We want to sell a tracked horizontal directional drill to the small crews who put in house connections for water, gas and fibre. They work in front gardens, so it has to get through a 1.1 m gate, drive up 15-degree trailer ramps, sit on a 4.2 m trailer deck and not chew up paving. Keep it under 2.5 t with rods and full tanks. It should start from the surface without a pit, entering at less than 18 degrees, and cut a pilot hole of at least 65 mm.

Our customers already own rods: 1,524 mm long, 38.1 mm tube, 46 mm joints, M36 x 4 threads. Carry enough for a 40 m bore. At the rod we need 43.6 kN both pushing and pulling, and 1,288 N m of torque, with 200 rpm or more when it runs free. Fluid comes from their mixing unit at 55 bar. The machine has to hold itself against its own push. One person runs it, outdoors in mud and rain, with 12 V electrics. He must be warned if he hits a live cable, and be able to stop everything from wherever he's controlling it.

We'd build about 60 a year. It's a mid-priced machine: not the cheapest, but a small contractor has to be able to afford it. We're a small welding and machining shop, so there's no money for moulds, press tools or casting patterns, and a few fitters have to put it together with ordinary hand tools and a hoist.

**Design reasoning**

**What 43.6 kN does to a 2.2 t machine**

Pushing at 14 degrees, the rod drives the machine back with 42.3 kN and up with 10.5 kN. It weighs only about 21.6 kN. That load case decides the layout. The others are making and breaking rod joints, lifting the nose to travel, and the trailer ramp.

| Choice | Taken | Alternative and why it loses |
|---|---|---|
| Holding the machine | Augers screwed into the ground through a front tray | Weight alone: at a friction of 0.6 it takes 42.3 / 0.6 + 10.5 = 81 kN, or 8 t |
| Place of the drill beam | Sloping up over the tank | In line ahead of the tank frame: 2.72 m + 1.55 m = 4.27 m, over the deck length before any counterweight |
| Feed | Two pinions on a double rack | Direct cylinder: 1.63 m of stroke plus at least that much closed length exceeds the 2.43 m beam |
| Rotation | Offset motor and 2:1 gears | Motor on the rod line: twice the displacement, and it blocks the spindle's tail, where the fluid enters |
| Setting anchors | One drive on a swinging mast | Four fixed drives: four motors and slides for a job done one at a time |

**A beam that is also the anchor frame**

The beam is a 160 x 120 x 8 hollow section under a 200 x 15 deck. Tray, A-frame and vise are fixed to its nose, so thrust runs from rack to beam to tray without crossing the tracks. The rod line lies 230 mm above the tube's middle: 43.6 kN x 230 mm / 150,000 mm³ = 67 MPa, plus 11 MPa direct.

The beam hinges on the tank frame. A lift arm raises its nose for travel, and its shaft slides in slotted plates. The four anchor sleeves point at one mast pivot, 1,282 mm up, so a spring latch with four holes lines up each auger.

**What each axis needs and has**

| Axis | Needs | Has |
|---|---|---|
| Tracks | 5.6 kN on the ramp, plus rolling | 2 x 2,000 N m / 0.135 m = 29.6 kN |
| Nose lift | the overhanging nose's weight; to be tested | 70/32 cylinder pulling at 190 bar: 58 kN |
| Feed | 43.6 kN plus guide friction | 2 x 315 cm³ at 265 bar on 42.5 mm radius: 63 kN ideal, 55 kN after losses |
| Spindle | 1,288 N m | 200 cm³ x 2 at the pump's 276 bar: 1,757 N m ideal, so 74 % efficiency is enough |
| Clamps | hold the joint at breakout | 50 kN x 210 / 85 mm = 124 kN on each jaw; against 1,491 N m the dies need a grip coefficient of 1,491 / (2 x 124 x 23) = 0.26, to be tested |
| Breakout | more than the spindle's 1,491 N m peak | 9.6 kN x 0.24 m = 2,300 N m before friction |
| Anchor drive | depends on the soil | 15 kN down at most, set lower by weighing; 600 N m |
| Stabiliser | less than the machine's 21.6 kN | 63 mm bore at 200 bar: 62 kN |

Two 16 mm dowels have to take the rack's force: 55 kN / 402 mm² = 137 MPa, reversing between push and pull. They are drawn as unhardened ISO 2338 pins, so their strength isn't shown: it must be worked out for fatigue before release, and hardened pins taken if it falls short. Screws only hold it down. The deck's dowel holes are drilled and reamed through the rack's after welding, so both dowels bear.

**Joining rods without wrecking threads**

The rotary head floats 30 mm each way on two bars, placed by a small cylinder that gives up to 12 kN. The thread can therefore draw itself in. Above that force the head lies on solid stops, which carry thrust and pullback. A replaceable saver sub takes the thread wear.

Two clamps sit either side of the joint. In each, one cylinder draws two levers together and a crossed link keeps them centred. The rear clamp rocks 22 degrees to break the joint. Each toothed die comes out toward the rod line after one set screw is loosened.

**Steering head**

A slanted blade 76 mm wide, 88 mm over its rim buttons, steers and cuts. The locating transmitter lies in a pocket without pressure, and the fluid passes it through its own 10 mm bore. The blade is wider than the 66 mm rod guide, so the head is screwed on ahead of the vise.

**Made in a welding and machining shop**

| Pieces | Material | Process and what it asks |
|---|---|---|
| Frame, tank, track frames, tray, brackets | S355 | Laser, fold, weld; flat plates, bores finished after welding where they must line up |
| Beam, legs, mast, posts | S355 hollow section | Sawn; stock sizes |
| Hoods, pods, console | S235 sheet, 2 to 3 mm | Laser and fold; separate welded ends |
| Counterweight | S235, 25 mm | Laser; a bolted pack |
| Lift arms, clamp levers, sprockets, blade | Wear steel 450 HB | Laser, then reamed or drilled |
| Rack, spindle, jaws, pins, sonde housing | 42CrMo4 | Turned or milled; bearing seats and pins ground |
| Gears, jaw dies | 16MnCr5 | Hobbed or milled, case-hardened |
| Gear case and cover | C45 | Milled from solid; no pattern to pay for |
| Carriage liners | Acetal | Milled; screwed in, so replaceable |
| Controller board | FR4 | Printed circuit board; lacquered against damp once its parts are on, with the plugs masked |

Bought: the 28 kW diesel, pumps, motors, cylinders, track chains with rubber-padded shoes, rods, energy chain and seat. One 40 mm shaft size and one bronze bush serve the main pivots.

**Hoses, cables and stopping**

Carriage hoses run in an energy chain with a 130 mm bend radius. The vise valve's supply and return hoses and the console's two main cables run inside the beam tube. Stop buttons on console and pendant are in series with every coil and the engine's stop solenoid. The strike detector and alarm are fed ahead of them, so the warning stays alive after a stop. A seat switch must be closed before drilling. The controller keeps the tracks locked until the rear proximity switch sees the carriage.

**Putting it together and keeping it running**

1. Weld the tank frame; fit the lift arm, running gear and power pack.
2. Build beam, vise and carriage aside, then hoist them on and pin them.
3. Fit hoods, mast, seat, console and hoses, then rods and augers.

Bushes, bearings, the clamps' dowels, the drill head's buttons, clinch nuts and the spindle's gear come to the fitters ready fitted from the machine shop, which has to have a press and an oven. The recoil springs are compressed there too, behind a guard, and nutted to their yokes.

Each machine is weighed before it leaves, with tanks and rod holders empty, the carriage back and no rod ahead of the vise. A hoist with a hanging scale draws the tray up at an outer anchor sleeve, where it lifts most easily. The anchor cylinder's downward relief is set to four fifths of the pull that lifts the tray, at 8 bar for each kN.

One turn screw frees the left pod's door, behind which are battery, fuses, valve and air filter. A hatch in the hood opens over dipstick and oil filler.

**Check against the brief**

| Target | Verdict |
|---|---|
| 43.6 kN both ways | To be tested: 11 kN is left for guide friction |
| 1,288 N m; 200 rpm free | Met by calculation; 97 L/min gives about 240 rpm |
| Holds against its push | To be tested in soil |
| 55 bar fluid | To be tested: a shut-off valve and coupling for just 55 bar would have nothing left for the surge at shut-off, so both are rated at 100 bar, like the swivel seal. The surge must still be measured (step 3) |
| 1.1 m gate | Met: about 950 mm with the anchor hoses' loop, console and seat turned in, mast to the right |
| 4.2 m deck | Met: about 3.8 m, nose lifted, drill head and working rod off |
| Under 2.5 t | Met: 1,910 kg dry with nine rods + 110 fluids + 23 x 8 for more rods = 2.2 t by estimate |
| Rods for 40 m | Met: 32 rods x 1.48 m = 47 m |
| Entry under 18 degrees | Met: 14, or 16 with the tail jacked up |
| 65 mm pilot hole | Met: 88 mm over the blade's buttons |
| 15-degree ramps | Missed: even with the nose fully lifted, the tray strikes a ramp steeper than about 11 degrees (step 1). Drive force is enough. Tipping is estimated at 28 degrees with the carriage back but only 14 with it forward, so the tracks stay locked until it is back |
| Paving | Rubber pads; to be tested |
| Strike warning, stops | Fitted; to be tested |
| Their rods, 12 V | Met: M36 x 4 saver sub, dies bored for 46 mm joints; 12 V supply |
| Mud and rain | To be tested |
| No moulds, press tools or patterns | Met: pieces are cut, bent, wound, machined and welded, or bought |
| Hand tools and a hoist | Missed in part: bushes, bearings, the clamps' dowels, the drill head's buttons, clinch nuts and recoil springs need a press, and the spindle's gear is shrunk on, so the machine shop would have to fit these. Open until that shop says whether it has a press and an oven |
| One person runs it | Not shown: all controls are at the seat or on the pendant, but the rods lie on the far side of the beam from the seat. How he loads them alone must be worked out before release |
| Mid price, 60 a year | Not costed: bought parts and shop hours must be priced for that number before release |

The trade-offs I accept, save where a step below mends them:

- Full torque at 240 rpm would take 32 kW, more than the engine has, so torque and speed don't peak together.
- The machine must travel with its carriage back.
- For the first anchor the machine's weight can't hold the tray down against the full 15 kN of push. The push is therefore set lower, and the auger's flights must draw it in; hard soil then takes longer.
- Anchors can be set or drawn only with no rod ahead of the vise.
- The lift arm has to stay low under its cylinder. At 46 mm deep behind the cylinder's horn it would see 650 MPa at the cylinder's peak, about half its yield, so its underside is brought down to make it 66 mm. I estimate 370 MPa there, and 410 MPa just ahead of the towing eye, where it is 58 mm deep. That is about a third of its yield, and it needs a load test.

Next steps, none yet in the model that follows; all hold up its release:

1. Give the nose more lift, until the tray clears a 15-degree ramp; stroke, slots, tipping and the rear rod holder's gap over the left pod must be worked out again.
2. Measure the travel shocks in the lift arms, work out their welds for fatigue and strengthen what falls short, as a break drops the nose.
3. Measure the surge when the fluid valve shuts. Above 100 bar it takes a slower valve, or a valve and coupling with a higher rating.

design.py (build123d, millimetres) builds the pieces and their assembly, and ends with product, the parts list, where each made piece names the folder of its shop programs. Its other words: bodies: what moves as one, the first standing still; joins: how the copies of a body hold; joints: a tree, each at 0 in the pose drawn; stops: copies that meet at the end of a range; loops: pins that close a linkage; couples: gears, screws, belts and cables; rolls: how it runs on the floor; cables: drawn only; order: each copy with the way it comes from, and how far; show: about six seconds of the product at work; along: threaded on before the wire is fixed; digs: goes into the ground; yearly: how many are made in a year; spec: the ratings, loads, sizes and flows of such a product; drives: what moves each axis; tools: tool points with their payload. Part 1 of 7:

FILE: design.py
"""Compact horizontal directional drill on tracks. x points to its left, y to its rear; y = 0 is the tray's front."""
import math
from collections import namedtuple

from build123d import *


LEFT, BACK, UP = Vector(1, 0, 0), Vector(0, 1, 0), Vector(0, 0, 1)
RIGHT, AHEAD, DOWN = -LEFT, -BACK, -UP
SIDES = (1, -1)
CUT = Mode.SUBTRACT
PITCH = {3: 0.5, 4: 0.7, 6: 1, 8: 1.25, 10: 1.5, 12: 1.75, 16: 2}  # metric coarse threads
CLEAR = {3: 3.4, 4: 4.5, 6: 6.6, 8: 9, 10: 11, 12: 13.5, 16: 17.5}  # their clearance holes
SINK = {6: 13.44, 10: 22.4}  # countersinks for ISO 10642
CLINCH_HOLE = 8.7  # for a self-clinching nut M6
PORT_D, STRAINER_D, SENDER_D = 27, 33, 14  # ISO 6149 ports: M27 x 2, M33 x 2 and M14 x 1.5
PORT_CONE, PORT_STUD, PORT_CORD = (1.2, 3.1, 15), (18.5, 4, 1.5), 2.9  # the O-ring's seat: step, depth and angle; the stud: length, and its neck's length and depth
HALF_WIDTH = 450

# Tracks
TRACK_X, LINK, LINKS, SPROCKET_TEETH = 335, 76.2, 40, 11
WHEEL_R = LINK / 2 / math.sin(math.pi / SPROCKET_TEETH)
LINK_R, BUSH_R = 16, 11
SHOE_W, SHOE_L, SHOE_T, PAD_T, SHOE_BOLT_X = 230, 68, 8, 26, 44
WHEEL_Z = WHEEL_R + LINK_R + SHOE_T + PAD_T
IDLER_Y, WHEELBASE = 1814, (LINKS - SPROCKET_TEETH) / 2 * LINK
SPROCKET_Y = IDLER_Y + WHEELBASE
ROLLER_R, ROLLER_Y = 44, [2130 + 155 * k for k in range(5)]
ROLLER_Z = WHEEL_Z - WHEEL_R + LINK_R + ROLLER_R
TRACK_BEAM_HALF, TRACK_BEAM_Y, TRACK_BEAM_Z, TRACK_BEAM_EAVE, TRACK_BEAM_RIDGE, TRACK_BEAM_T = 70, (2100, 2800), (92, 245), 165, 32, 6
DRIVE_PLATE_T, GUIDE_FRONT, GUIDE_TOP, IDLER_CHEEK_T, DOUBLER_T = 20, 1830, 271, 8, 5
DRIVE_X = TRACK_X - TRACK_BEAM_HALF
CHEEK_BRIDGE_Y, CHEEK_BRIDGE_L, CHEEK_BRIDGE_T, CHAIN_SLIDE_Y = 2035, 200, 6, 2420
DRIVE_BOLT_R, SPROCKET_BOLT_R, SPROCKET_T, HUB_D = 82.5, 87.5, 20, 150
YOKE_H, YOKE_Y, YOKE_T, YOKE_BACK_T, AXLE_SQUARE, YOKE_DOWEL_D, YOKE_DOWEL_Y = 70, 1990, 15, 15, 32, 8, -21
# The recoil spring has 255 N/mm. Its tie rod holds it at 17 kN, which is twice what a track can pull before it slips; at the end of its stroke it has 22 kN
RECOIL_D, RECOIL_WIRE, RECOIL_COILS, RECOIL_L, RECOIL_FREE, RECOIL_STROKE, RECOIL_RISE = 80, 16, 10, 230, 297, 20, 8
TENSIONER_L, RECOIL_Z = 130, WHEEL_Z + RECOIL_RISE
NIPPLE_Y, NIPPLE_RISE, NIPPLE_SLOT = 45, 10, (60, 25)  # the tensioner's nipple points outward and a little up, at a slot that lets it travel
TENSIONER_Y = YOKE_Y + YOKE_BACK_T + RECOIL_L

# Tank frame and hoods
FRAME_HALF, FRAME_T, FRAME_LOW, FRAME_REAR, BUMPER_T = 195, 8, 105, 3270, 20
FRAME_OUT = FRAME_HALF + FRAME_T
DECK_Z, DECK_T = 406, 8
TANK_Y, TANK_T, TANK_STEP_Y, TANK_STEP_Z, TANK_LID_Z, TANK_SLOPE = (1830, 2625), 8, 2245, 236, 350, 14
TANK_FLOOR, TANK_RAMP, TANK_RIBS, BELLY_END = 85, 50, (240, 305), 3110
# Tub, cross tube, two side cells and a header beside the pumps are one oil tank for 83 L
CROSS_TUBE_AT, CROSS_TUBE_HOLE, CROSS_TUBE_HOLES = (2050, 180), 12, (-130, 130)
CELL_Y, CELL_Z, CELL_T, CELL_PORT, CELL_PORTS = (1845, 2790), (130, 265), 6, 40, [(1900, 158), (2170, 237), (2540, 158)]
CELL_W = DRIVE_X - DRIVE_PLATE_T - FRAME_OUT
HEADER_X, HEADER_Y, HEADER_T, HEADER_LAND, HEADER_PORT, OIL_FILLER_Y = -100, (1838, 2620), 3, 5, 50, 2565
OIL_DRAIN, FUEL_DRAIN = (0, 2560), (218, 1900)
POD_Y, POD_SLOPE, POD_T = (1812, 3030), 10.5, 2
NOSE_Y, TAIL_Y = POD_Y[0] - 0.2, POD_Y[1] + 0.7
DOOR_GAP, DOOR_LAP, DOOR_PIN_D, DOOR_PINS, PULL_HOLE = 2, 50, 10, [(430, 1862), (430, 2940)], 14
POD_SECTION = [(HALF_WIDTH, 112), (412, 169), (325, 169), (FRAME_OUT + 0.1, 10)]
CAP_DEPTH, CAP_BAND, CAP_TOP = 53, 51, 10  # the cap on a pod's nose: its depth at the foot, the height of its upright band, and its depth at the top
HOOD_Y, HOOD_T, HOOD_HALF, HOOD_H = (2725, FRAME_REAR + BUMPER_T), 3, 345, -112
HOOD_SECTION = [(HOOD_HALF, HOOD_H - 76), (305, HOOD_H - 33), (215, HOOD_H)]
POD_STEP_Y = HOOD_Y[0] - HOOD_T - 2
LUG, LUG_T = 25, 15
CRANK_Z, BELL_Y, PUMP_L, FOOT_Z, FAN_RISE, SENDER_Z = 330, 2640, 305, 280, 215, (50, 200)
ENGINE_FEET = [(s * 160, y) for s in SIDES for y in (2765, 3075)]
COOLER_Y, JACK_Y, JACK_CLEAR, JACK_STROKE = 3152, 3226, 150, 250
JACK_BOLTS = [(s * 45, z) for s in SIDES for z in (235, 335)]
CAN_X, CAN_Y, CAN_FEET = 275, 2920, (-165, 165)  # silencer
AIR_AT, AIR_FEET, AIR_D, AIR_Z, AIR_OUTLET, AIR_GAP = (375, 2860), (-86, 86), 130, 80, (-105, 22), 20  # the air filter lies across, with its cap behind the pod's door
VALVE_AT, VALVE_FEET = (345, 2200), (-135, 135)
SWITCH_AT, SWITCH_FEET = (365, 1950), (-62, 62)
BATTERY_AT, BATTERY, STRAP_FEET = (352, 2546), (175, 242, 190), (-146, 146)
HATCH_BOLTS = [(x, y) for x in (-75, 75) for y in (-110, 0, 110)]
EXTINGUISHER_AT, EXTINGUISHER_BOLTS = (403, 3250, 555), (60, 170)
HOOD_BOLT_Z, HOOD_BOLT_X, HOOD_LUG_Y, BAFFLE_Y = 385, 150, 3070, 3174
HOOD_HATCH, HATCH_LAP = (-200, 85, 2640, 3095), (15, 40)  # along the rod line
HOOD_PULLS = [(sum(HOOD_HATCH[:2]) / 2, s) for s in (HOOD_HATCH[2] + HATCH_LAP[1] / 2, HOOD_HATCH[3] - HATCH_LAP[1] / 2)]
MUD_AT, MUD_HALF, MUD_PORT_Z, MUD_BOLTS, TAIL_PIPE = (285, 3138), 32, 34, [(38, s * 18) for s in SIDES], (34, 86)
# The counterweight, a pack of plates, balances beam, vise and anchor drive, which overhang the tracks when the nose is lifted
WEIGHT_HALF, WEIGHT_Z, WEIGHT_T, TAIL_WEIGHTS, SIDE_WEIGHTS = 343, (140, 365), 25, 4, 6
WEIGHT_BOLTS, WEIGHT_TIES = [[(s * x, z) for s in SIDES for z in (230, 320)] for x in (140, 278)]

# Pivots: one shaft size, one sleeve diameter and one bush serve them all
SHAFT_D, BUSH_D, BUSH_L, SLEEVE_D, SLEEVE_BORE, SLEEVE_L, BOSS_L, WASHER_T = 40, 46, 40, 60, 44, 140, 20, 6
BAR_WASHER_T = 12  # these two carry the pullback
PIN_D, PIN_GRIP, PIN_PLAY, RAM_PIN_D, KEEPER_BOLT, TILT_SPIGOT = 25, 76, 0.08, 20, 38, (50, 6)

# Beam: s runs back along the rod line from the rod guide, h stands square to it
ROD_ANGLE, GUIDE_Y, GUIDE_Z = 14, 180, 268
BEAM = Pos(0, GUIDE_Y, GUIDE_Z) * Rot(ROD_ANGLE, 0, 0)
BEAM_W, BEAM_H, BEAM_S, WAY_W, WAY_T, WAY_H, WAY_START = 160, 120, (110, 2540), 200, 15, -155, -28
BEAM_LOW = WAY_H - WAY_T - BEAM_H
TILT_S, TILT_H, HOSE_HOLES = 2310, WAY_H - WAY_T - BEAM_H / 2, [(BEAM_W / 2, 2130), (-BEAM_W / 2, 490)]
LIFT_S, LIFT_H, LIFT_SLOT = 1110, -335, (-10, 101)
ARM_PIVOT, ARM_X, ARM_T, ARM_RAM, LIFT_BASE, ARM_TIE = (1785, 163), 133, 25, (1400, 310), (1790, 280), (1605, 182)
ARM_BOSS_D, ARM_BOSS_WALL, ARM_TIE_D, TOWING_EYE, SLOT_PLATE_X, SLOT_PLATE_T = 82.5, 10, 45, (-208, -38), 40, 20
RACK_MODULE, RACK_TEETH, RACK_W, RACK_H, RACK_S, BACKLASH = 5, 114, 60, 50, 640, 0.2
RACK_PITCH, RACK_LINE = math.pi * RACK_MODULE, RACK_W / 2 - RACK_MODULE
RACK_SCREWS, RACK_DOWEL_D, RACK_DOWELS, DOWEL_RUNOUT_D = [40 + 190 * k for k in range(10)], 16, (135, 1655), 20
FEED_AHEAD, FEED_BACK, CUSHION, CUSHION_SPARE = 1520, 110, 30, 3  # ahead: a rod, the cushion pushed right back, and 10 to spare
STOP_T, STOP_H, STOP_BOLTS = 25, 35, (-68, -34, 34, 68)
SENSOR_X, SENSOR_L, SENSOR_GAP, SENSOR_LEAD, SENSOR_SHELF = 108, 31, 2.5, 75, (-206, 6)  # the switches see a guide block this far before its stop

# Vise
CLAMP_S, JAW_T, CHEEK_T, VISE_T = (55, 155), 25, 10, 15
CLAMP_HALF = JAW_T / 2 + CHEEK_T
LINK_DOWEL_D = 16  # pressed in 0.05 tight, and shut in between the plates at either end
VISE_HALF = PIN_GRIP / 2
LEVER_PIVOT, LEVER_TOP, CRANK, JAW_STAY = (55, -85), (112, 125), 32, (130, 70)
JAW_PIN, JAW_PIN_D = (143, 0), 30  # it lies on the line of the grip, and carries 125 kN of it, or 186 kN with the spindle's peak torque
LEVER_DOUBLER_T, JAW_DOWEL = 6, (118, 32)  # a right jaw is stayed by a pin, a left one by a dowel under the doublers
DIE_X, DIE_HALF, DIE_T, DIE_SCREW_X, JAW_LIP = (18.5, 56), 17, 24, 45, (34, 30)
GULLET_D, GULLET_R, GULLET_PITCH = 8, 22, 23
GUIDE_PLATE_T, GUIDE_D, GUIDE_COLLAR, GUIDE_RECESS = 8, 76, (84, 4), (84.5, 4.2)
WIPER_T, WIPER_GAP, WIPER_TOP, WIPER_LIP, WIPER_FOOT, WIPER_NOTCH, WIPER_SLOT = 4, 46, 40, 22, 41, (58, -63), (98, 3)
WIPER_S, WIPER_STAY, WIPER_BOLTS = CLAMP_S[0] - VISE_HALF - WIPER_GAP - WIPER_T, (0, -129), [(s * 58, -8) for s in SIDES]
JOURNAL_D, GUIDE_BORE, JOURNAL_BOLTS, BULKHEAD_S = 80, 66, [(-38, 44), (38, 44), (0, -58)], 212
EAR, EAR_BASE, CRADLE_TIES = (-240, -55), (-240, -262), [(0, -134), (-186, -79)]

# Drill string
ROD_L, ROD_D, ROD_WALL, TOOL_JOINT_D, TOOL_JOINT_L = 1524, 38.1, 6, 46, 82
ROD_THREAD, ROD_PITCH, ROD_PIN_L, BOX_THREAD_L, BOX_DEPTH, MUD_BORE = 36, 4, 44, 47, 54, 14
PROTECTOR_D, PROTECTOR_L = 42, 48
JOINT_S = sum(CLAMP_S) / 2
ROD_STROKE = ROD_L - ROD_PIN_L
BORE_STROKE = ROD_STROKE + CUSHION
HEAD_D, STARTER_L, SONDE_HOUSING_L, HEAD_TUBE_L, NOSE_L, NOSE_SLANT = 60, 240, 296, 274, 110, 60
STARTER_PIN, STARTER_THREAD_L, STARTER_BOX = 50, 52, 58
HEAD_SOCKET, HEAD_SPIGOT_L, HEAD_BEVEL = (42, 16), 8, 8  # the tube's spigots back its two bevel welds, which are ground flush
# The transmitter lies in a pocket without pressure, under a lid; the fluid goes past it through a passage of its own
SONDE, SONDE_Z, SONDE_POCKET, SONDE_FLOOR, SONDE_SLOT, BYPASS_D, BYPASS_X = (19, 152), 127, (166, 24), -3.5, (100, 6), 10, -15
SONDE_LID, SONDE_SEAT, SONDE_LID_T, SONDE_SCREW, INDEX_D, INDEX_Z = (206, 30), 20, 6, 92, 5, -52
SONDE_X = (SONDE_FLOOR + SONDE_SEAT) / 2
JET_D, JET_X, JET_SLOT, NOZZLE_Z, NOZZLE_THREAD, NOZZLE_SINK = 5, 9, (40, 11), -106, (10, 13), 13
BLADE_T, BLADE_W, BUTTON_D, BUTTON_L, BUTTON_OUT = 15, 76, 8, 14, 6
HEAD_ROLL, NOSE_GROOVE = 18, (110, 8, 4)
BLADE_SCREWS = [(s * u, v) for u, v in ((15.5, 6), (12.5, -17.5)) for s in SIDES]
BLADE_EDGE = [(14, -52), (31, -34), (BLADE_W / 2, -8), (BLADE_W / 2, 22), (34, 48), (24, 70), (9, 87)]
SOLE_BUTTONS = [(s * u, v) for u, v in ((9, 57), (16, 36), (6, -34)) for s in SIDES]
BACK_BUTTONS = [(0, 68), *[(s * 26, 46) for s in SIDES]]
FLANK_BUTTONS = [(s * angle, z) for angle, z in ((38, -122), (62, -100)) for s in SIDES]  # round the nose, from its groove

# Carriage and rotary head
CASE_S, CASE_L, COVER_T, CASE_HALF, CASE_FOOT, CASE_H = 1800, 90, 40, 95, 110, (-92, 190)
CASE_FACE, CASE_BOSS_D, CASE_BOSS_R = 20, 116, 8  # the front face lies this far behind the front of the boss
GEAR_MODULE, WHEEL_TEETH, PINION_TEETH, GEAR_Z, GEAR_FACE = 4, 36, 18, 44, 42
GEAR_CENTRES = GEAR_MODULE * (WHEEL_TEETH + PINION_TEETH) / 2
BEARING_D, BEARING_T, COLLAR_Z, SPINDLE_D, TAIL_D, SPINDLE_NOSE = 90, 24.75, 37, 50, 30, 6  # taper roller bearing 32210
CASE_SCREWS, CASE_SINK, OIL_PLUGS = [(s * x, h) for x, h in ((80, 66), (76, 170), (44, -78)) for s in SIDES], (18, 11), [(0, -72), (0, 135)]
CASE_DOWELS, DOWEL_SLOT, BARS, SWIVEL_BOLT_R = [(s * 82, 136) for s in SIDES], (11, 8.03, 16), [(s * 82, -50) for s in SIDES], 52
HEAD_END = CASE_L + COVER_T
SWIVEL_L, SWIVEL_PILOT, SWIVEL_SEAL, WEEP_D = 70, (60, 2.5), (45, 10), 5
CARRIAGE_S, CARRIAGE_L, CARRIAGE_HALF, CARRIAGE_T, CARRIAGE_H = CASE_S + HEAD_END + CUSHION, 445, 135, 20, -80
BLOCK_X, BLOCK, LINER_T, LINER_SCREWS = 83, (50, 80, 90), 6, [(-22, 0), (22, 0)]
BLOCK_S = (CARRIAGE_S, CARRIAGE_S + CARRIAGE_L - BLOCK[1])
STOP_S = (CARRIAGE_S - FEED_AHEAD - STOP_T, CARRIAGE_S + CARRIAGE_L + FEED_BACK)
FEED_TEETH, FEED_S, FEED_FACE = 17, CARRIAGE_S + 315, 48
FEED_R = RACK_MODULE * FEED_TEETH / 2
FEED_X = RACK_LINE + FEED_R
SAE_A_PILOT, SAE_A_BOLT, MOTOR_SHAFT_D, MOTOR_SHAFT_L, MOTOR_L = 82.55, 53.2, 32, 72, 200  # SAE A two-bolt flange
SAE_B_PILOT, SAE_B_BOLT = 101.6, 73  # SAE B two-bolt flange
SPLINES, SPLINE_BORE, SPLINE_D, SPLINE_W, SPLINE_TIP = 8, 36, 42, 7, 20.6  # ISO 14, 8 x 36 x 42
CARRIAGE_RIB = (15, 50)
CUSHION_AT, CUSHION_S, CUSHION_LUG_T = (-82, 32), CARRIAGE_S + 30, 25
CARRIER_X, CARRIER_W, CARRIER_H, CARRIER_R, CARRIER_LINK, CARRIER_LINKS = 148, 96, 62, 130, 80, 28
CARRIER_FIXED, CARRIER_BOW, CARRIER_BOLTS, CARRIER_BOLT_S = 2656, 3435, (160, 179), 40

# Tray, A-frame and anchor mast: on the mast, a runs square to it and z up along it from the pivot
TRAY_T, TRAY_Y, ANCHOR_Y, MAST_PIVOT_Z = 12, (-4, 420), 65, 1282
OUTER_ANGLE, INNER_ANGLE, ANCHOR_SLEEVE_D = 16.6, 7.3, 120
MAST = Pos(0, ANCHOR_Y, MAST_PIVOT_Z) * Rot(0, OUTER_ANGLE, 0)
LEG_X, LEG_Y, LEG_W, LEG_D, APEX_Z, PLATE_T = (330, 49), 210, 60, 80, 1105, 10
LEG_ANGLE = math.degrees(math.atan2(LEG_X[0] - LEG_X[1], APEX_Z - TRAY_T))
APEX_HALF, APEX_Y, APEX_BOLTS = 135, (125, 285), [(s * 118, y) for s in SIDES for y in (156, 268)]
SECTOR_Y, LATCH_R, LATCH_D, LATCH_PULL, PEG_R, PEG_D = 132, 195, 12, 14, 110, 16
STRIP_T, STRIP_BOLTS = 4, [(s * x, z) for s in SIDES for x, z in ((82, 196), (76, 176))]
STAY_Y, LAMP_BOLT, LAMP_FOOT_T = 226, (52, -52), 4
MAST_A, MAST_W, MAST_Z = 96, 70, (-992, 261)
SLIDE_Z, SLIDE_T, SLIDE_L, BRIDGE_Z = -599, 15, 239, 222
SLIDE_W, SLIDE_WALL = 88.9, 8  # a 3 1/2 inch hollow section: its rim carries the cylinder's moment, up to 19 kN at the mast's end
RAM_A, TWIN_Z, ANCHOR_UP, ANCHOR_STROKE = (MAST_A + 75, MAST_A + 129), (-582, -57), 260, 380
ANCHOR_BOLTS = [(s * 29.2, t * 29.2) for s in SIDES for t in SIDES]  # four-bolt face on a circle of 82.55
THRUST_BORE, THRUST_D, THRUST_T, SLIDE_NIPPLES = 45, 65, 14, (30, 200)  # thrust ball bearing 51109
COUPLING_Z, COUPLING_R, COUPLING_L, SOCKET_FLOOR, COUPLING_SLOT = SLIDE_Z - SLIDE_T - THRUST_T, 31, 84, 30, (80, 16, 29)
BAYONET_W, BAYONET_FLOOR, COUPLING_WASHER_T = 44, 8, 4
CROSS_PIN, CROSS_PIN_L, CROSS_HOLE, CROSS_PIN_DOWN = 14, 58, 14.25, 20
AUGERS, RACK_FLOOR_Z, RACK_FLOOR_T = [(388, 330), (388, 446), (287, 388), (287, 504)], 46, 8
AUGER_POSTS = [(438, 275), (440, 388), (300, 300)]
AUGER_L, AUGER_D, AUGER_LEAD, AUGER_TURNS, AUGER_CAP, COLLAR_L, POINT_L = 848, 35, 100, 6, 790, 132, 40
NOSE_GUSSET_T, UPSTAND_Y, NOSE_SLEEVE_D, NOSE_BOLT_S, NOSE_BOLT_H = 12, 232, 25, (155, 300), 25
NOSE_BOLTS = [(s, TILT_H + NOSE_BOLT_H * k) for s in NOSE_BOLT_S for k in SIDES]
NOSE_SHIM_T = 2  # the fork goes on with this much room on each side; shims of 1 to 3 are picked to suit the tube
FORK_X = BEAM_W / 2 + NOSE_SHIM_T
PENDANT_Z, PENDANT_HEAD, PENDANT_FOOT, GRIP_X = 943, (132, 216, 66), -119, 212
STAKE_AT, STAKE_D, STAKE_L, STAKE_CLIPS, CLIP_SCREW_X = (-430, 150, TRAY_T + 18), 14, 450, (245, 320), 24

# Rod holders, guard, seat and console
HOLDER_X, HOLDER_W, HOLDER_D, HOLDER_T, HOLDER_H, HOLDER_S, HOLDER_FLOOR = 303, 200, 110, 4, (-88, 345), (840, 2393), -55
HOLDER_BOLT, HOLDER_WASHER_T, BRACKET_S, BRACKET_BOLTS = (88, 324), 3, HOLDER_S[1] - 26, [(112, -250), (158, -226)]
BUFFER_T, BUFFER_BOLTS = 2, [(s * TOOL_JOINT_D, -47) for s in SIDES]
STACK = [(HOLDER_X + (TOOL_JOINT_D + 0.3) * (k - 1.5), HOLDER_FLOOR + TOOL_JOINT_D * (layer + 0.5)) for layer in range(2) for k in range(4)]
EYE_W, EYE_T, EYE_DROP, EYE_X, TAIL_RING = 50, 20, 65, 190, (210, 320)  # two lashing eyes stand edgewise to the chains in front; two rings lie on the tail
GUN_AT, BEACON_AT = (283, 870, 704), (283, 2450, 1150)
GUARD_X, GUARD_S, GUARD_H, GUARD_D, GUARD_WALL, GUARD_R, RAILS_H = -175, (690, 1340), (-215, 108), 20, 3, 50, (44, -20)  # the carriage passes it with 25 or more, a finger's gap (ISO 13854)
GUARD_FACE, GUARD_SHEET_T, GUARD_SHEET_H, TOE_H = GUARD_X - GUARD_D // 2, 2, -74, 170  # a sheet shuts the footboard off from the carriage
SEAT_AT, SEAT_BOLTS = (-520, 1060, 520), [(s * 75, t * 75) for s in SIDES for t in SIDES]
OUTRIGGERS, FOOTBOARD, FOOTBOARD_T = [(SEAT_AT[1], 240), (820, 172)], (-HALF_WIDTH, GUARD_FACE, 700, 960), 5
FOOTBOARD_Z = OUTRIGGERS[1][1] + 30
# The seat stands beside its square post. For travel the post is lifted out of its socket and turned round, which brings the seat within the tracks
SEAT_OFFSET, SEAT_POST_W, SEAT_SOCKET_W, SEAT_WALL, SEAT_SOCKET_L, SEAT_SCREW_Z = 105, 50, 60, 4, 150, 110
SEAT_POST_AT = (SEAT_AT[0] + SEAT_OFFSET, SEAT_AT[1], OUTRIGGERS[0][1] + 30)
STAND_Y, STAND_T, VISE_VALVE_X, VISE_VALVE_Z = 590, 8, -207, (260, 500)
DETECTOR_Z, DETECTOR_EARS = 380, (-58, 58)
CONSOLE_AT, CONSOLE_T, CONSOLE_Y, CONSOLE_H = (-405, 370, 523), 3, (-35, 175), 354
CONSOLE_SECTION = [(-232, CONSOLE_H), (-113, 0), (60, 0), (60, CONSOLE_H)]
POST_X, CONSOLE_LATCH_R, CONSOLE_PEG = 55, 90, (55, -33)
GAUGES, DISPLAY_AT = [(x, 275) for x in (-150, -70, 10)], (-98, 130)
BUTTON_SPOTS = [(x, 200) for x in (22, -28, -78, -128)] + [(x, z) for z in (140, 88) for x in (22, -28)]
STOP_AT, KEY_AT, BUTTON_AT, MUD_SWITCH_AT, SELECTOR_AT, THROTTLE_AT, HORN_AT, TEST_AT = BUTTON_SPOTS
JOYSTICK_AT, LID_SCREWS, LID_FRONT_SCREW, MAT_SCREWS = (10, 70), (-180, 20), -30, [(15, 200), (15, 30)]
LID_GAP, LID_GASKET_T, LID_SCREW_DOWN = 3.5, 5, 14  # the walls squeeze the gasket by 30 %
BOARD, BOARD_R, BOARD_T, BOARD_AT, SPACER_L = (150, 100), 3, 1.6, (-24, 112), 10
PLUGS = {"supply": (-54, -38), "pumps": (8, -38), "bus": (50, -38), "joystick": (-50, 38), "panel": (-22, 38), "selector": (10, 38), "sensors": (44, 38), "seat": (-64, -4), "strike": (-64, 18)}
BOARD_HOLES = [(s * (BOARD[0] / 2 - 5), t * (BOARD[1] / 2 - 5)) for s in SIDES for t in SIDES]


# ---- Places and sketches

def at(x=0, y=0, z=0, way=UP, x_dir=None):
    """A place whose z points along way. LEFT shows a piece's outline as (y, z), AHEAD as (x, z)."""
    if x_dir is None:
        x_dir = BACK if abs(way.X) > 0.9 else LEFT
    return Location(Plane((x, y, z), x_dir=x_dir, z_dir=way))


def spot(place, x=0, y=0, z=0):
    return (place * Pos(x, y, z)).position


def heading(place, way):
    return spot(place, *way) - place.position


def polar(r, angle):
    return r * math.cos(math.radians(angle)), r * math.sin(math.radians(angle))


def circle_of(r, count, first=0):
    return [polar(r, first + 360 * k / count) for k in range(count)]


def pair(x, t):
    """Where two plates of thickness t begin that stand x to each side of the middle."""
    return x, -x - t


def tan(angle):
    return math.tan(math.radians(angle))


def beam_z(y, h):
    """The height at y of the line that runs along the beam at h."""
    return GUIDE_Z + (y - GUIDE_Y) * tan(ROD_ANGLE) + h / math.cos(math.radians(ROD_ANGLE))


def beam_y(z, h):
    """Where that line reaches the height z."""
    return GUIDE_Y + (z - beam_z(GUIDE_Y, h)) / tan(ROD_ANGLE)


def outline(*corners):
    """A face through corners (x, y) or (x, y, radius)."""
    if sum(a[0] * b[1] - a[1] * b[0] for a, b in zip(corners, corners[1:] + corners[:1])) < 0:
        corners = corners[::-1]
    points, turns = [Vector(*c[:2]) for c in corners], []
    for k, (corner, p) in enumerate(zip(corners, points)):
        r = corner[2] if len(corner) > 2 else 0
        a, b = (points[k - 1] - p).normalized(), (points[(k + 1) % len(points)] - p).normalized()
        half = math.radians(a.get_angle(b)) / 2
        reach = r / math.tan(half)
        turns.append((p + a * reach, p + (a + b).normalized() * (r / math.sin(half) - r), p + b * reach) if r else (p,))
    edges = []
    for turn, following in zip(turns, turns[1:] + turns[:1]):
        if len(turn) == 3:
            edges.append(Edge.make_three_point_arc(*turn))
        if (following[0] - turn[-1]).length > 1e-6:
            edges.append(Edge.make_line(turn[-1], following[0]))
    return Face(Wire(edges))


def rectangle(x0, x1, y0, y1, r=0):
    return outline((x0, y0, r), (x1, y0, r), (x1, y1, r), (x0, y1, r))


def symmetric(*corners):
    """An outline from its right half."""
    return outline(*corners, *[(-c[0], *c[1:]) for c in reversed(corners) if c[0]])


def half_section(*corners):
    """The (radius, z) section of a turned piece."""
    return Plane.XZ * outline(*corners)


def annulus(d, bore=0):
    return Face(Wire.make_circle(d / 2), [Wire.make_circle(bore / 2)] if bore else [])


def box_section(w, h, wall):
    """Cold-formed hollow section, EN 10219."""
    inside = rectangle(wall - w / 2, w / 2 - wall, wall - h / 2, h / 2 - wall, wall)
    return Face(rectangle(-w / 2, w / 2, -h / 2, h / 2, 2 * wall).outer_wire(), [inside.outer_wire()])


def hexagon(flats):
    return outline(*circle_of(flats / math.sqrt(3), 6))


def gear_face(module, teeth, backlash):
    """Involute teeth of 20 degrees, with the fillets that a hob leaves; a tooth points along x."""
    pitch, depth, step, edges = module * teeth / 2, 1.25 * module, 360 / teeth, []
    base, root, tip, half = pitch * math.cos(math.radians(20)), pitch - depth, pitch + module, math.pi * module / 4 - backlash / 2
    involute = lambda r: math.tan(math.acos(base / r)) - math.acos(base / r)
    flank = lambda r: (r, math.degrees(half / pitch + involute(pitch) - involute(r)))

    def under_hob(angle, r=module / 4):
        (down, out), rolled_by = polar(r, angle), (depth - r) * tan(angle)
        x, y = rolled_by + out, root + r - down
        return math.hypot(x, y), math.degrees((half + depth * tan(20) + r * tan(35) + rolled_by) / pitch - math.atan2(x, y))

    low = under_hob(70)[0]
    profile = [under_hob(angle) for angle in (0, 25, 50, 63)] + [flank(low + (tip - low) * (k / 4) ** 1.5) for k in range(5)]
    for a in (k * step for k in range(teeth)):
        for side in SIDES:
            edges += [Edge.make_three_point_arc(*[polar(r, a + side * angle) for r, angle in profile[k:k + 3]]) for k in (0, 2, 4, 6)]
        edges.append(Edge.make_three_point_arc(*[polar(tip, a + k * profile[-1][1]) for k in (-1, 0, 1)]))
        edges.append(Edge.make_three_point_arc(*[polar(root, a + angle) for angle in (profile[0][1], step / 2, step - profile[0][1])]))
    return Face(Wire(edges))


# ---- Features

def pad(face, length, on=Location(), mode=Mode.ADD):
    """Extrudes a sketch that lies on a place."""
    extrude(on * face, amount=length, dir=heading(on, UP), mode=mode)


def block(x0, x1, y0, y1, z0, z1, r=0, mode=Mode.ADD):
    pad(rectangle(x0, x1, y0, y1, r), z1 - z0, Pos(0, 0, z0), mode)


def bosses(d, length, *places, mode=Mode.ADD):
    with Locations(*places):
        Cylinder(d / 2, length, align=(Align.CENTER, Align.CENTER, Align.MIN), mode=mode)


def holes(d, *places, depth=None):
    with Locations(*places):
        Hole(d / 2, depth)


def drilled(d, depth, *places, thread=None):
    """Blind holes that end in the drill's point; thread is (diameter, depth) of a tapped mouth."""
    mouth = [(thread[0] / 2, 3), (thread[0] / 2, -thread[1]), (d / 2, -thread[1])] if thread else [(d / 2, 3)]
    tool = Solid.revolve(half_section((0, 3), *mouth, (d / 2, -depth), (0, -depth - d / 2 / tan(59))), 360, Axis.Z)
    with Locations(*places):
        add(tool, mode=CUT)


def tapped(d, depth, *places):
    drilled(d - PITCH[d], depth + 3 * PITCH[d], *places, thread=(d, depth))


def countersunk(d, *places):
    with Locations(*places):
        CounterSinkHole(CLEAR[d] / 2, SINK[d] / 2, counter_sink_angle=90)


def slots(length, width, *places, mode=CUT):
    with BuildSketch(mode=Mode.PRIVATE) as slot:
        SlotOverall(length, width)
    for place in places:
        extrude(place * slot.sketch, amount=30, both=True, mode=mode)


def arc_slot(r, first, sweep, width, centre=(0, 0)):
    with BuildSketch(mode=Mode.PRIVATE) as slot:
        SlotArc(Edge.make_three_point_arc(*[Vector(*centre) + Vector(*polar(r, first + sweep * k / 2)) for k in range(3)]), width)
    extrude(slot.sketch, amount=30, both=True, mode=CUT)


def fold(t, r, *stations, on=Location()):
    """Folded sheet with inside radius r, to the left of a section through stations (x, y, from z, to z)."""
    points, flats, solids = [Vector(*s[:2]) for s in stations], [], []
    ways = [(b - a).normalized() for a, b in zip(points, points[1:])]
    setbacks = [0]
    for (_, _, z0, z1), p, a, b in zip(stations[1:], points[1:], ways, ways[1:]):
        turn = math.degrees(math.atan2(a.cross(b).Z, a.dot(b)))
        radius = r + t if turn > 0 else -r
        setbacks.append(abs(radius * tan(turn / 2)))
        if abs(turn) > 0.01:
            start, left = p - a * setbacks[-1], UP.cross(a)
            edge = Face(Wire.make_polygon([start + UP * z0, start + left * t + UP * z0, start + left * t + UP * z1, start + UP * z1]))
            solids.append(Solid.revolve(edge, abs(turn), Axis(start + left * radius, UP if turn > 0 else DOWN)))
    for k, way in enumerate(ways):
        a, b = points[k] + way * setbacks[k], points[k + 1] - way * (setbacks + [0])[k + 1]
        corners = [a + UP * stations[k][2], b + UP * stations[k + 1][2], b + UP * stations[k + 1][3], a + UP * stations[k][3]]
        flats.append(Solid.extrude(Face(Wire.make_polygon(corners)), UP.cross(way) * t))
    add([on * solid for solid in flats + solids])


def even_fold(t, r, z0, z1, *corners, on=Location()):
    fold(t, r, *[(*c, z0, z1) for c in corners], on=on)


def sawn(section, length):
    with BuildPart() as p:
        extrude(section, amount=length, dir=UP)
    return p.part


def turned(*corners):
    with BuildPart() as p:
        revolve(half_section(*corners), Axis.Z)
    return p.part


def mitre(z, angle, keep):
    """A saw cut through the axis at z, which rises along x by the angle."""
    split(bisect_by=Plane((0, 0, z), z_dir=(-tan(angle), 0, 1)), keep=keep)


def keyway(width, reach, z0, z1):
    block(0, reach, -width / 2, width / 2, z0, z1, mode=CUT)


S_WAY, H_WAY, A_WAY, MAST_WAY = heading(BEAM, BACK), heading(BEAM, UP), heading(MAST, LEFT), heading(MAST, UP)
TILT_AT, LIFT_AT = spot(BEAM, 0, TILT_S, TILT_H), spot(BEAM, 0, LIFT_S, LIFT_H)


# ---- Standard parts

def make_hex_bolt(d, length):  # ISO 4017
    flats, height = {6: (10, 4), 8: (13, 5.3), 10: (16, 6.4), 12: (18, 7.5), 16: (24, 10)}[d]
    with BuildPart() as p:
        pad(hexagon(flats), height)
        bosses(d, length, at(way=DOWN))
    return p.part


def make_cap_screw(d, length):  # ISO 4762
    head, key = {3: (5.5, 2.5), 4: (7, 3), 6: (10, 5), 8: (13, 6), 10: (16, 8), 12: (18, 10)}[d]
    with BuildPart() as p:
        revolve(half_section((0, -length), (d / 2, -length), (d / 2, 0), (head / 2, 0), (head / 2, d), (0, d)), Axis.Z)
        pad(hexagon(key), 0.55 * d, at(z=d, way=DOWN), CUT)
    return p.part


def make_sunk_screw(d, length):  # ISO 10642
    key, depth = {6: (4, 2.5), 10: (6, 4.4)}[d]
    with BuildPart() as p:
        revolve(half_section((0, -length), (d / 2, -length), (d / 2, (d - SINK[d]) / 2), (SINK[d] / 2, 0), (0, 0)), Axis.Z)
        pad(hexagon(key), depth, at(way=DOWN), CUT)
    return p.part


def make_set_screw(length):  # ISO 4026 M8
    with BuildPart() as p:
        revolve(half_section((0, -length), (2.5, -length), (4, 1.5 - length), (4, 0), (0, 0)), Axis.Z)
        pad(hexagon(4), 4, at(way=DOWN), CUT)
    return p.part


def make_holder_nut():  # ISO 4032 M10
    with BuildPart() as p:
        pad(hexagon(16), 8.4)
        holes(10, (0, 0))
    return p.part


def make_holder_washer():  # DIN 440 R 11
    return sawn(annulus(34, 11), HOLDER_WASHER_T)


def make_grease_nipple():  # DIN 71412 A M6
    with BuildPart() as p:
        revolve(half_section((0, -4), (3, -4), (3, 0), (2, 3), (2, 6), (3.2, 7.5), (2, 10), (0, 10)), Axis.Z)
        pad(hexagon(7), 3)
    return p.part


def make_lock_nut(d):  # ISO 7040
    flats, height, top = {6: (10, 5.2, 7), 12: (18, 10.8, 14.4), 16: (24, 14.8, 19.6)}[d]
    with BuildPart() as p:
        pad(hexagon(flats), height)
        revolve(half_section((0, height), (0.47 * flats, height), (0.4 * flats, top), (0, top)), Axis.Z)
        holes(d, (0, 0))
    return p.part


def make_clinch_nut():  # M6
    return turned((3, -0.9), (CLINCH_HOLE / 2, -0.9), (CLINCH_HOLE / 2, 0), (5.5, 0), (5.5, 4), (3, 4))


def make_dowel(d, length):  # ISO 2338
    return turned((0, 0), (0.4 * d, 0), (d / 2, 0.1 * d), (d / 2, length - 0.1 * d), (0.4 * d, length), (0, length))


def make_pin_screw(d):  # ISO 10644 M10x20 or M12x25 with a captive large washer
    length, washer, t, flats, height = {10: (20, 30, 2.5, 16, 6.4), 12: (25, 37, 3, 18, 7.5)}[d]
    with BuildPart() as p:
        revolve(half_section((0, t - length), (d / 2, t - length), (d / 2, 0), (washer / 2, 0), (washer / 2, t), (0, t)), Axis.Z)
        pad(hexagon(flats), height, Pos(0, 0, t))
    return p.part


def make_seal(bore, d, width):
    return turned((bore / 2, 0), (d / 2, 0), (d / 2, width), (d / 2 - 2, width), (d / 2 - 2, 2), (bore / 2 + 2, 2), (bore / 2 + 2, width), (bore / 2, width))


def make_u_cup(bore, d, width, flare=0.5):
    """The lips stand as moulded; shaft and bore bend them in."""
    r, outer = bore / 2, d / 2
    return turned((r, 0), (outer, 0), (outer, width - 4), (outer + flare, width - 1), (outer, width), (outer - 2, width), (outer - 2, 3), (r + 2, 3), (r + 2, width), (r, width), (r - flare, width - 1), (r, width - 4))


def port_seat(d, z):
    """Corners of an ISO 6149 port from its face at z down to its thread: the O-ring's cone and a chamfer."""
    step, depth, angle = PORT_CONE
    ledge = step - depth * tan(angle)
    return [(d / 2 + step, z), (d / 2 + ledge, z - depth), (d / 2, z - depth - ledge)]


def port_stud(d):
    """Corners of an ISO 6149 stud from its tip up to its shoulder at z = 0."""
    length, neck, depth = PORT_STUD
    return [(d / 2, -length), (d / 2, -neck), (d / 2 - depth, -neck), (d / 2 - depth, 0)]


def make_port_ring(d):  # it lies in the stud's neck, and the cone squeezes it by a fifth
    with BuildPart() as p:
        with Locations((0, 0, -PORT_CORD / 2)):
            Torus(d / 2 - 0.25, PORT_CORD / 2)
    return p.part


# ---- Pivots

def bush_seat(z, way, d):
    """Corners of a bush's seat, from its floor out to its mouth at z. The seats are bored in line after welding; until then d is the tube's bore."""
    mouth, floor = BUSH_D / 2 + 0.6, [(SLEEVE_BORE / 2, z + way * BUSH_L), (d / 2, z + way * BUSH_L)]
    return [*floor * (d > SLEEVE_BORE), (d / 2, z + way * (mouth - d / 2)), (mouth, z)]


def make_bearing_sleeve(seat=BUSH_D):
    r, l = SLEEVE_D / 2, SLEEVE_L
    return turned(*bush_seat(0, 1, seat), (r - 1, 0), (r, 1), (r, l - 1), (r - 1, l), *bush_seat(l, -1, seat)[::-1])


def make_tilt_sleeve(seat=BUSH_D):
    r, l, spigot = SLEEVE_D / 2, FRAME_HALF - 0.5 - BEAM_W / 2, TILT_SPIGOT[0] / 2 - 0.15
    end = l + TILT_SPIGOT[1]
    return turned(*bush_seat(0, 1, seat), (r - 1, 0), (r, 1), (r, l - 3), (r - 3, l), (spigot, l), (spigot, end - 0.6), (spigot - 0.6, end), (SLEEVE_BORE / 2, end))


def make_pivot_bush():  # ISO 2795; soaked with oil, it needs no nipple
    r, bore = BUSH_D / 2 + 0.03, SHAFT_D / 2 + 0.05
    return turned((bore + 0.6, 0), (r - 0.6, 0), (r, 0.6), (r, BUSH_L - 1.5), (r - 0.5, BUSH_L), (bore + 0.6, BUSH_L), (bore, BUSH_L - 0.6), (bore, 0.6))


def teardrop(r, t, bore, bolt):
    with BuildPart() as p:
        pad(symmetric((r, -r, r), (r, r / 2, r / 2), (0, KEEPER_BOLT + 24, 13)), t)
        holes(bore, (0, 0))
        holes(bolt, (0, KEEPER_BOLT))
    return p.part


def make_shaft_boss():
    return teardrop(35, BOSS_L, SHAFT_D + 0.3, 8)


def make_shaft_keeper():
    return teardrop(28, WASHER_T, CLEAR[12], CLEAR[8])


def shaft(length, *tapped_ends):
    with BuildPart() as p:
        pad(annulus(SHAFT_D), length)
        tapped(12, 28, at(z=length), *tapped_ends)
    return p.part


def make_frame_shaft():
    return shaft(2 * (FRAME_OUT + BOSS_L))


def make_lift_shaft():
    return shaft(2 * (ARM_X + ARM_T), at(way=DOWN))


def make_cushion_bar():
    r, l = SHAFT_D / 2, BAR_SEAT + SLEEVE_L + 2 * CUSHION
    with BuildPart() as p:
        revolve(half_section((0, 0), (r - 1, 0), (r, 1), (r, l - 1), (r - 1, l), (0, l)), Axis.Z)
        tapped(12, 28, at(z=l), at(way=DOWN))
    return p.part


def king_pin(length):
    r = SHAFT_D / 2
    with BuildPart() as p:
        revolve(half_section((0, -6), (28, -6), (29, -5), (29, 0), (r, 0), (r, length - 1), (r - 1, length), (0, length)), Axis.Z)
        tapped(12, 28, at(z=length))
    return p.part


def make_mast_pivot():
    return king_pin(MAST_W + 2 * PLATE_T + SLEEVE_L + 1)


def make_console_pivot():
    return king_pin(CONSOLE_T + 8 + SLEEVE_L + 0.5)


def make_end_washer():
    return sawn(annulus(56, CLEAR[12]), WASHER_T)


def make_bar_washer():
    return sawn(annulus(56, CLEAR[12]), BAR_WASHER_T)


def pin_section(d, grip, stock=0):
    """Stock is what the lathe leaves on the shank for grinding."""
    r = (d - PIN_PLAY) / 2
    return (0, -4), (r + 2.5, -4), (r + 3, -3.5), (r + 3, 0), (r + stock, 0), (r + stock, grip - 1 - stock), (r - 1, grip), (0, grip)


def headed_pin(d, grip, screw=(10, 21)):
    with BuildPart() as p:
        revolve(half_section(*pin_section(d, grip)), Axis.Z)
        tapped(*screw, at(z=grip))
    return p.part


def make_pivot_pin():
    return headed_pin(PIN_D, PIN_GRIP)


def make_ram_pin():
    return headed_pin(RAM_PIN_D, 2 * CLAMP_HALF)


def make_jaw_pin():
    return headed_pin(JAW_PIN_D, 2 * CLAMP_HALF, (12, 25))


def make_doubler_pin():
    return headed_pin(JAW_PIN_D, 2 * (CLAMP_HALF + LEVER_DOUBLER_T), (12, 25))


def make_stop_peg():
    return sawn(annulus(PEG_D), 38)


def make_latch_body():  # weld-on spring latch; its spring lies inside
    with BuildPart() as p:
        block(-10, 10, -10, 10, -38, 0, 2)
        holes(LATCH_D + 0.1, (0, 0))
        bosses(17, LATCH_PULL + 6, Pos(0, 0, -30), mode=CUT)
    return p.part


def make_latch_pin():
    r = LATCH_D / 2
    with BuildPart() as p:
        revolve(half_section((0, -54), (r, -54), (r, -16), (8, -16), (8, -10), (r, -10), (r, 36), (r - 1.5, 38), (0, 38)), Axis.Z)
        bosses(8, 66, at(z=-48, way=RIGHT))
        bosses(7, 58, at(-56, 8, -48, AHEAD))
        bosses(22, 7, at(-56, -14, -48, AHEAD))
    return p.part


# ---- Hydraulic cylinders: z runs from the base pin to the rod pin, x along the pins

Ram = namedtuple("Ram", "d rod span heel nose back out pin eye width fork")  # back, out: the stroke to each side of the drawn length
LIFT_RAM = Ram(80, 32, math.dist(LIFT_BASE, ARM_RAM), 38, 190, 46, 6, PIN_D, 26, PIN_GRIP - 1, ARM_T + 1)
CLAMP_RAM = Ram(73, 25, 2 * LEVER_TOP[0], 28, 188, 11, 84, RAM_PIN_D, 19, JAW_T - 1, 0)
BREAKOUT_RAM = Ram(42, 20, math.dist(EAR_BASE, EAR), 26, 175, 0, 94, PIN_D, 20, PIN_GRIP - 2 * VISE_T - 1, 0)
PISTON_L = 18


def bore_and_gland(d, rod, z0, stroke, gland_end, x=0):
    bosses(d - 10, stroke + PISTON_L, Pos(x, 0, z0), mode=CUT)
    bosses(rod + 0.1, abs(gland_end - z0), at(x, 0, z0, UP if gland_end > z0 else DOWN), mode=CUT)


def ram_eye(ram, z, way, reach):
    pad(outline((-ram.eye, z - way * ram.eye, ram.eye), (ram.eye, z - way * ram.eye, ram.eye), (ram.eye, z + way * reach), (-ram.eye, z + way * reach)),
        ram.width, at(-ram.width / 2, way=LEFT))
    if ram.fork:
        block(-ram.fork / 2, ram.fork / 2, -40, 40, z - reach + 6, z + reach - 6, mode=CUT)
    holes(ram.pin + 0.05, at(z=z, way=LEFT))


def make_barrel(ram):
    with BuildPart() as p:
        r = ram.d / 2
        revolve(half_section((0, ram.heel), (r - 4, ram.heel), (r, ram.heel + 4), (r, ram.nose - 3), (r - 3, ram.nose), (0, ram.nose)), Axis.Z)
        ram_eye(ram, 0, 1, ram.heel)
        for z in (ram.heel + 24, ram.nose - 24):
            block(-10, 10, r - 3, r + 22, z - 10, z + 10, 3)  # elbow fittings
        bore_and_gland(ram.d, ram.rod, ram.heel + 10, ram.back + ram.out, ram.nose)
    return p.part


def make_piston_rod(ram):
    z, reach = ram.heel + 10 + ram.back, min(ram.eye + (44 if ram.fork else 16), ram.span - ram.nose - ram.back - 1)
    with BuildPart() as p:
        bosses(ram.d - 10.2, PISTON_L, Pos(0, 0, z))
        bosses(ram.rod, ram.span - reach - z, Pos(0, 0, z))
        ram_eye(ram, ram.span, -1, reach)
    return p.part


# ---- Tracks

def chain_pin(k):
    """Pin k of a track chain as (y, z) from the idler's axle."""
    straight, k = WHEELBASE / LINK, k % LINKS
    if k >= LINKS / 2:
        y, z = chain_pin(k - LINKS / 2)
        return WHEELBASE - y, -z
    y, z = polar(WHEEL_R, max(k - straight, 0) * 360 / SPROCKET_TEETH - 90)
    return min(k, straight) * LINK + y, z


def link_between(a, b):
    return Location(((a[0] + b[0]) / 2, (a[1] + b[1]) / 2, 0), math.degrees(math.atan2(b[1] - a[1], b[0] - a[0])))

TRACK_LINKS = [link_between(chain_pin(k), chain_pin(k + 1)) for k in range(LINKS)]


def make_track_chain():
    with BuildPart() as p:
        for first, inside in ((0, 26), (1, 19.5)):
            links = TRACK_LINKS[first::2]
            for z in pair(inside, 6):
                with BuildSketch(Plane.XY.offset(z)):
                    with Locations(*links):
                        SlotCenterToCenter(LINK, 2 * LINK_R)
                extrude(amount=6)
            reach = SHOE_BOLT_X + 12 - inside
            with Locations(*[link * Pos(0, 3 - LINK_R, side * (inside + reach / 2)) for link in links for side in SIDES]):
                Box(36, 6, reach)  # lugs for the shoes' studs
        add([link * at(0, 6 - LINK_R, side * SHOE_BOLT_X, BACK) * Solid.extrude(hexagon(16), UP * 10) for link in TRACK_LINKS for side in SIDES])  # their nuts
        bosses(2 * BUSH_R, 70, *[Pos(*chain_pin(k), -35) for k in range(LINKS)])
    return p.part


def make_track_shoe():
    return sawn(rectangle(-SHOE_W / 2, SHOE_W / 2, -SHOE_L / 2, SHOE_L / 2, 4), SHOE_T)


def make_track_pad():
    w, l, valley, draft = SHOE_W / 2 - 1, SHOE_L / 2 - 1, 11, 9
    with BuildPart() as p:
        extrude(rectangle(-w, w, -l, l, 8), amount=PAD_T, taper=draft)
        pad(symmetric((17, valley, 3), (24, PAD_T + 2)), SHOE_L, at(y=SHOE_L / 2, way=AHEAD), CUT)
        with Locations(*[(s * (w - 7), -36, PAD_T - 7) for s in SIDES]):
            Cone(44, 47, 8, align=(Align.CENTER, Align.CENTER, Align.MIN), mode=CUT)
        with Locations((0, 0, valley)):
            Cone(14, 12, 8, align=(Align.CENTER, Align.CENTER, Align.MIN))
        with Locations((0, 0, valley + 2)):
            Cone(6, 7, 6, align=(Align.CENTER, Align.CENTER, Align.MIN), mode=CUT)
    return p.part


def make_sprocket():
    seat, tip, flank = BUSH_R + 0.1, WHEEL_R + 8, 30
    root = WHEEL_R - seat / math.sin(math.radians(flank))
    gap = [(tip, (root - tip) * tan(flank), 4), (root, 0, seat), (tip, (tip - root) * tan(flank), 4)]
    with BuildPart() as p:
        pad(outline(*[(*tuple(Vector(x, y).rotate(Axis.Z, (k + 0.5) * 360 / SPROCKET_TEETH - 90))[:2], r) for k in range(SPROCKET_TEETH) for x, y, r in gap]), SPROCKET_T)
        holes(HUB_D + 0.4, (0, 0))
        holes(CLEAR[10], *circle_of(SPROCKET_BOLT_R, 8))
    return p.part


HUB_FACE = TRACK_BEAM_HALF - SPROCKET_T / 2


def make_travel_motor():
    with BuildPart() as p:
        revolve(half_section((0, -52), (60, -52), (65, -47), (65, 0), (97, 0), (97, 16), (70, 16), (70, 43), (45, 43), (45, 110), (55, 110), (55, 125), (0, 125)), Axis.Z)
        holes(12, *circle_of(DRIVE_BOLT_R, 6))
        bosses(22, 10, *[at(x, 0, -52, DOWN) for x in (-25, 25)])
    return p.part


def make_travel_hub():
    r = HUB_D / 2
    with BuildPart() as p:
        revolve(half_section((45.1, 44), (98, 44), (98, HUB_FACE), (r, HUB_FACE), (r, 164), (r - 6, 170), (58, 170), (56, 167), (0, 167), (0, 126), (56, 126), (56, 109.7), (45.1, 109.7)), Axis.Z)
        holes(10, *circle_of(SPROCKET_BOLT_R, 8))
        for x in (-35, 35):
            pad(hexagon(17), 5, Pos(x, 0, 167))  # oil plugs
    return p.part


def make_roller_axle():
    l = TRACK_BEAM_HALF - TRACK_BEAM_T
    return turned((8.3, -l), (17, -l), (17, 8 - l), (25, 8 - l), (25, -52), (16, -52), (16, 52), (25, 52), (25, l - 8), (17, l - 8), (17, l), (8.3, l))


def make_roller_shell():
    side = [(25, 15), (ROLLER_R, 19), (ROLLER_R, 36), (52, 38), (52, 44), (32, 51.7), (16.05, 51.7)]
    return turned(*side, *[(r, -z) for r, z in reversed(side)])


YOKE_HALF, IDLER_HUB = TRACK_BEAM_HALF - 0.5 - YOKE_T, 40


def make_idler():
    rib, tread = WHEEL_R - BUSH_R - 0.05, WHEEL_R * math.cos(math.pi / SPROCKET_TEETH) - LINK_R - 0.2
    side = [(rib, 13), (rib - 2, 15), (tread, 15), (tread, 33), (tread - 1, 34), (96, 34), (92, 14), (46, 14), (42, IDLER_HUB), (SHAFT_D / 2 + 0.05, IDLER_HUB)]
    return turned(*side, *[(r, -z) for r, z in reversed(side)])


def make_idler_axle():  # its collars carry the face seals
    side = [(SHAFT_D / 2, IDLER_HUB + 0.2), (40, IDLER_HUB + 0.2), (40, 48), (28, YOKE_HALF - 0.2), (0, YOKE_HALF - 0.2)]
    end, half = YOKE_HALF + YOKE_T - 0.5, AXLE_SQUARE / 2
    with BuildPart() as p:
        revolve(half_section(*side, *[(r, -z) for r, z in reversed(side)]), Axis.Z)
        for way in SIDES:
            block(-half, half, -half, half, *sorted((way * (YOKE_HALF - 1), way * end)), 4)
    return p.part


def make_yoke_leg():  # the axle slides into its fork, and a dowel shuts it in
    half, slot, front = YOKE_H / 2, AXLE_SQUARE / 2 + 0.2, -40
    with BuildPart() as p:
        pad(outline((front, -half, 8), (YOKE_Y - IDLER_Y, -half), (YOKE_Y - IDLER_Y, half), (front, half, 8), (front, slot, 3), (AXLE_SQUARE / 2, slot, 3), (AXLE_SQUARE / 2, -slot, 3), (front, -slot, 3)), YOKE_T)
        holes(YOKE_DOWEL_D, at(YOKE_DOWEL_Y, 0, YOKE_T / 2, BACK))
    return p.part


def make_yoke_back():
    half, top = YOKE_HALF + YOKE_T, RECOIL_RISE + RECOIL_D / 2
    with BuildPart() as p:
        pad(symmetric((half, -YOKE_H / 2, 2), (half, YOKE_H / 2, 2), (40, YOKE_H / 2, 6), (22, top + 2, 12)), YOKE_BACK_T)
        holes(CLEAR[16], (0, RECOIL_RISE))
    return p.part


def make_yoke_rail():
    return sawn(rectangle(-5, 5, -10, 10), 250)


def make_recoil_spring():
    return sawn(annulus(RECOIL_D, RECOIL_D - 2 * RECOIL_WIRE), RECOIL_L)


TIE_ROD_END, TIE_THREAD_L = -RECOIL_L - YOKE_BACK_T - 23, 23


def make_tensioner():  # the shoulder of its spring guide ends the recoil
    guide, shoulder = RECOIL_D / 2 - RECOIL_WIRE - 0.2, RECOIL_STROKE - RECOIL_L
    with BuildPart() as p:
        revolve(half_section((0, TIE_ROD_END), (8, TIE_ROD_END), (8, shoulder), (guide - 2, shoulder), (guide, shoulder + 2), (guide, 0), (RECOIL_D / 2, 0), (RECOIL_D / 2, 12), (28, 12), (28, TENSIONER_L),
                             (15, TENSIONER_L), (15, TENSIONER_L + 12), (0, TENSIONER_L + 12)), Axis.Z)
        bosses(10, 40, at(z=NIPPLE_Y, way=LEFT))  # grease nipple, with its bleed valve
    return p.part
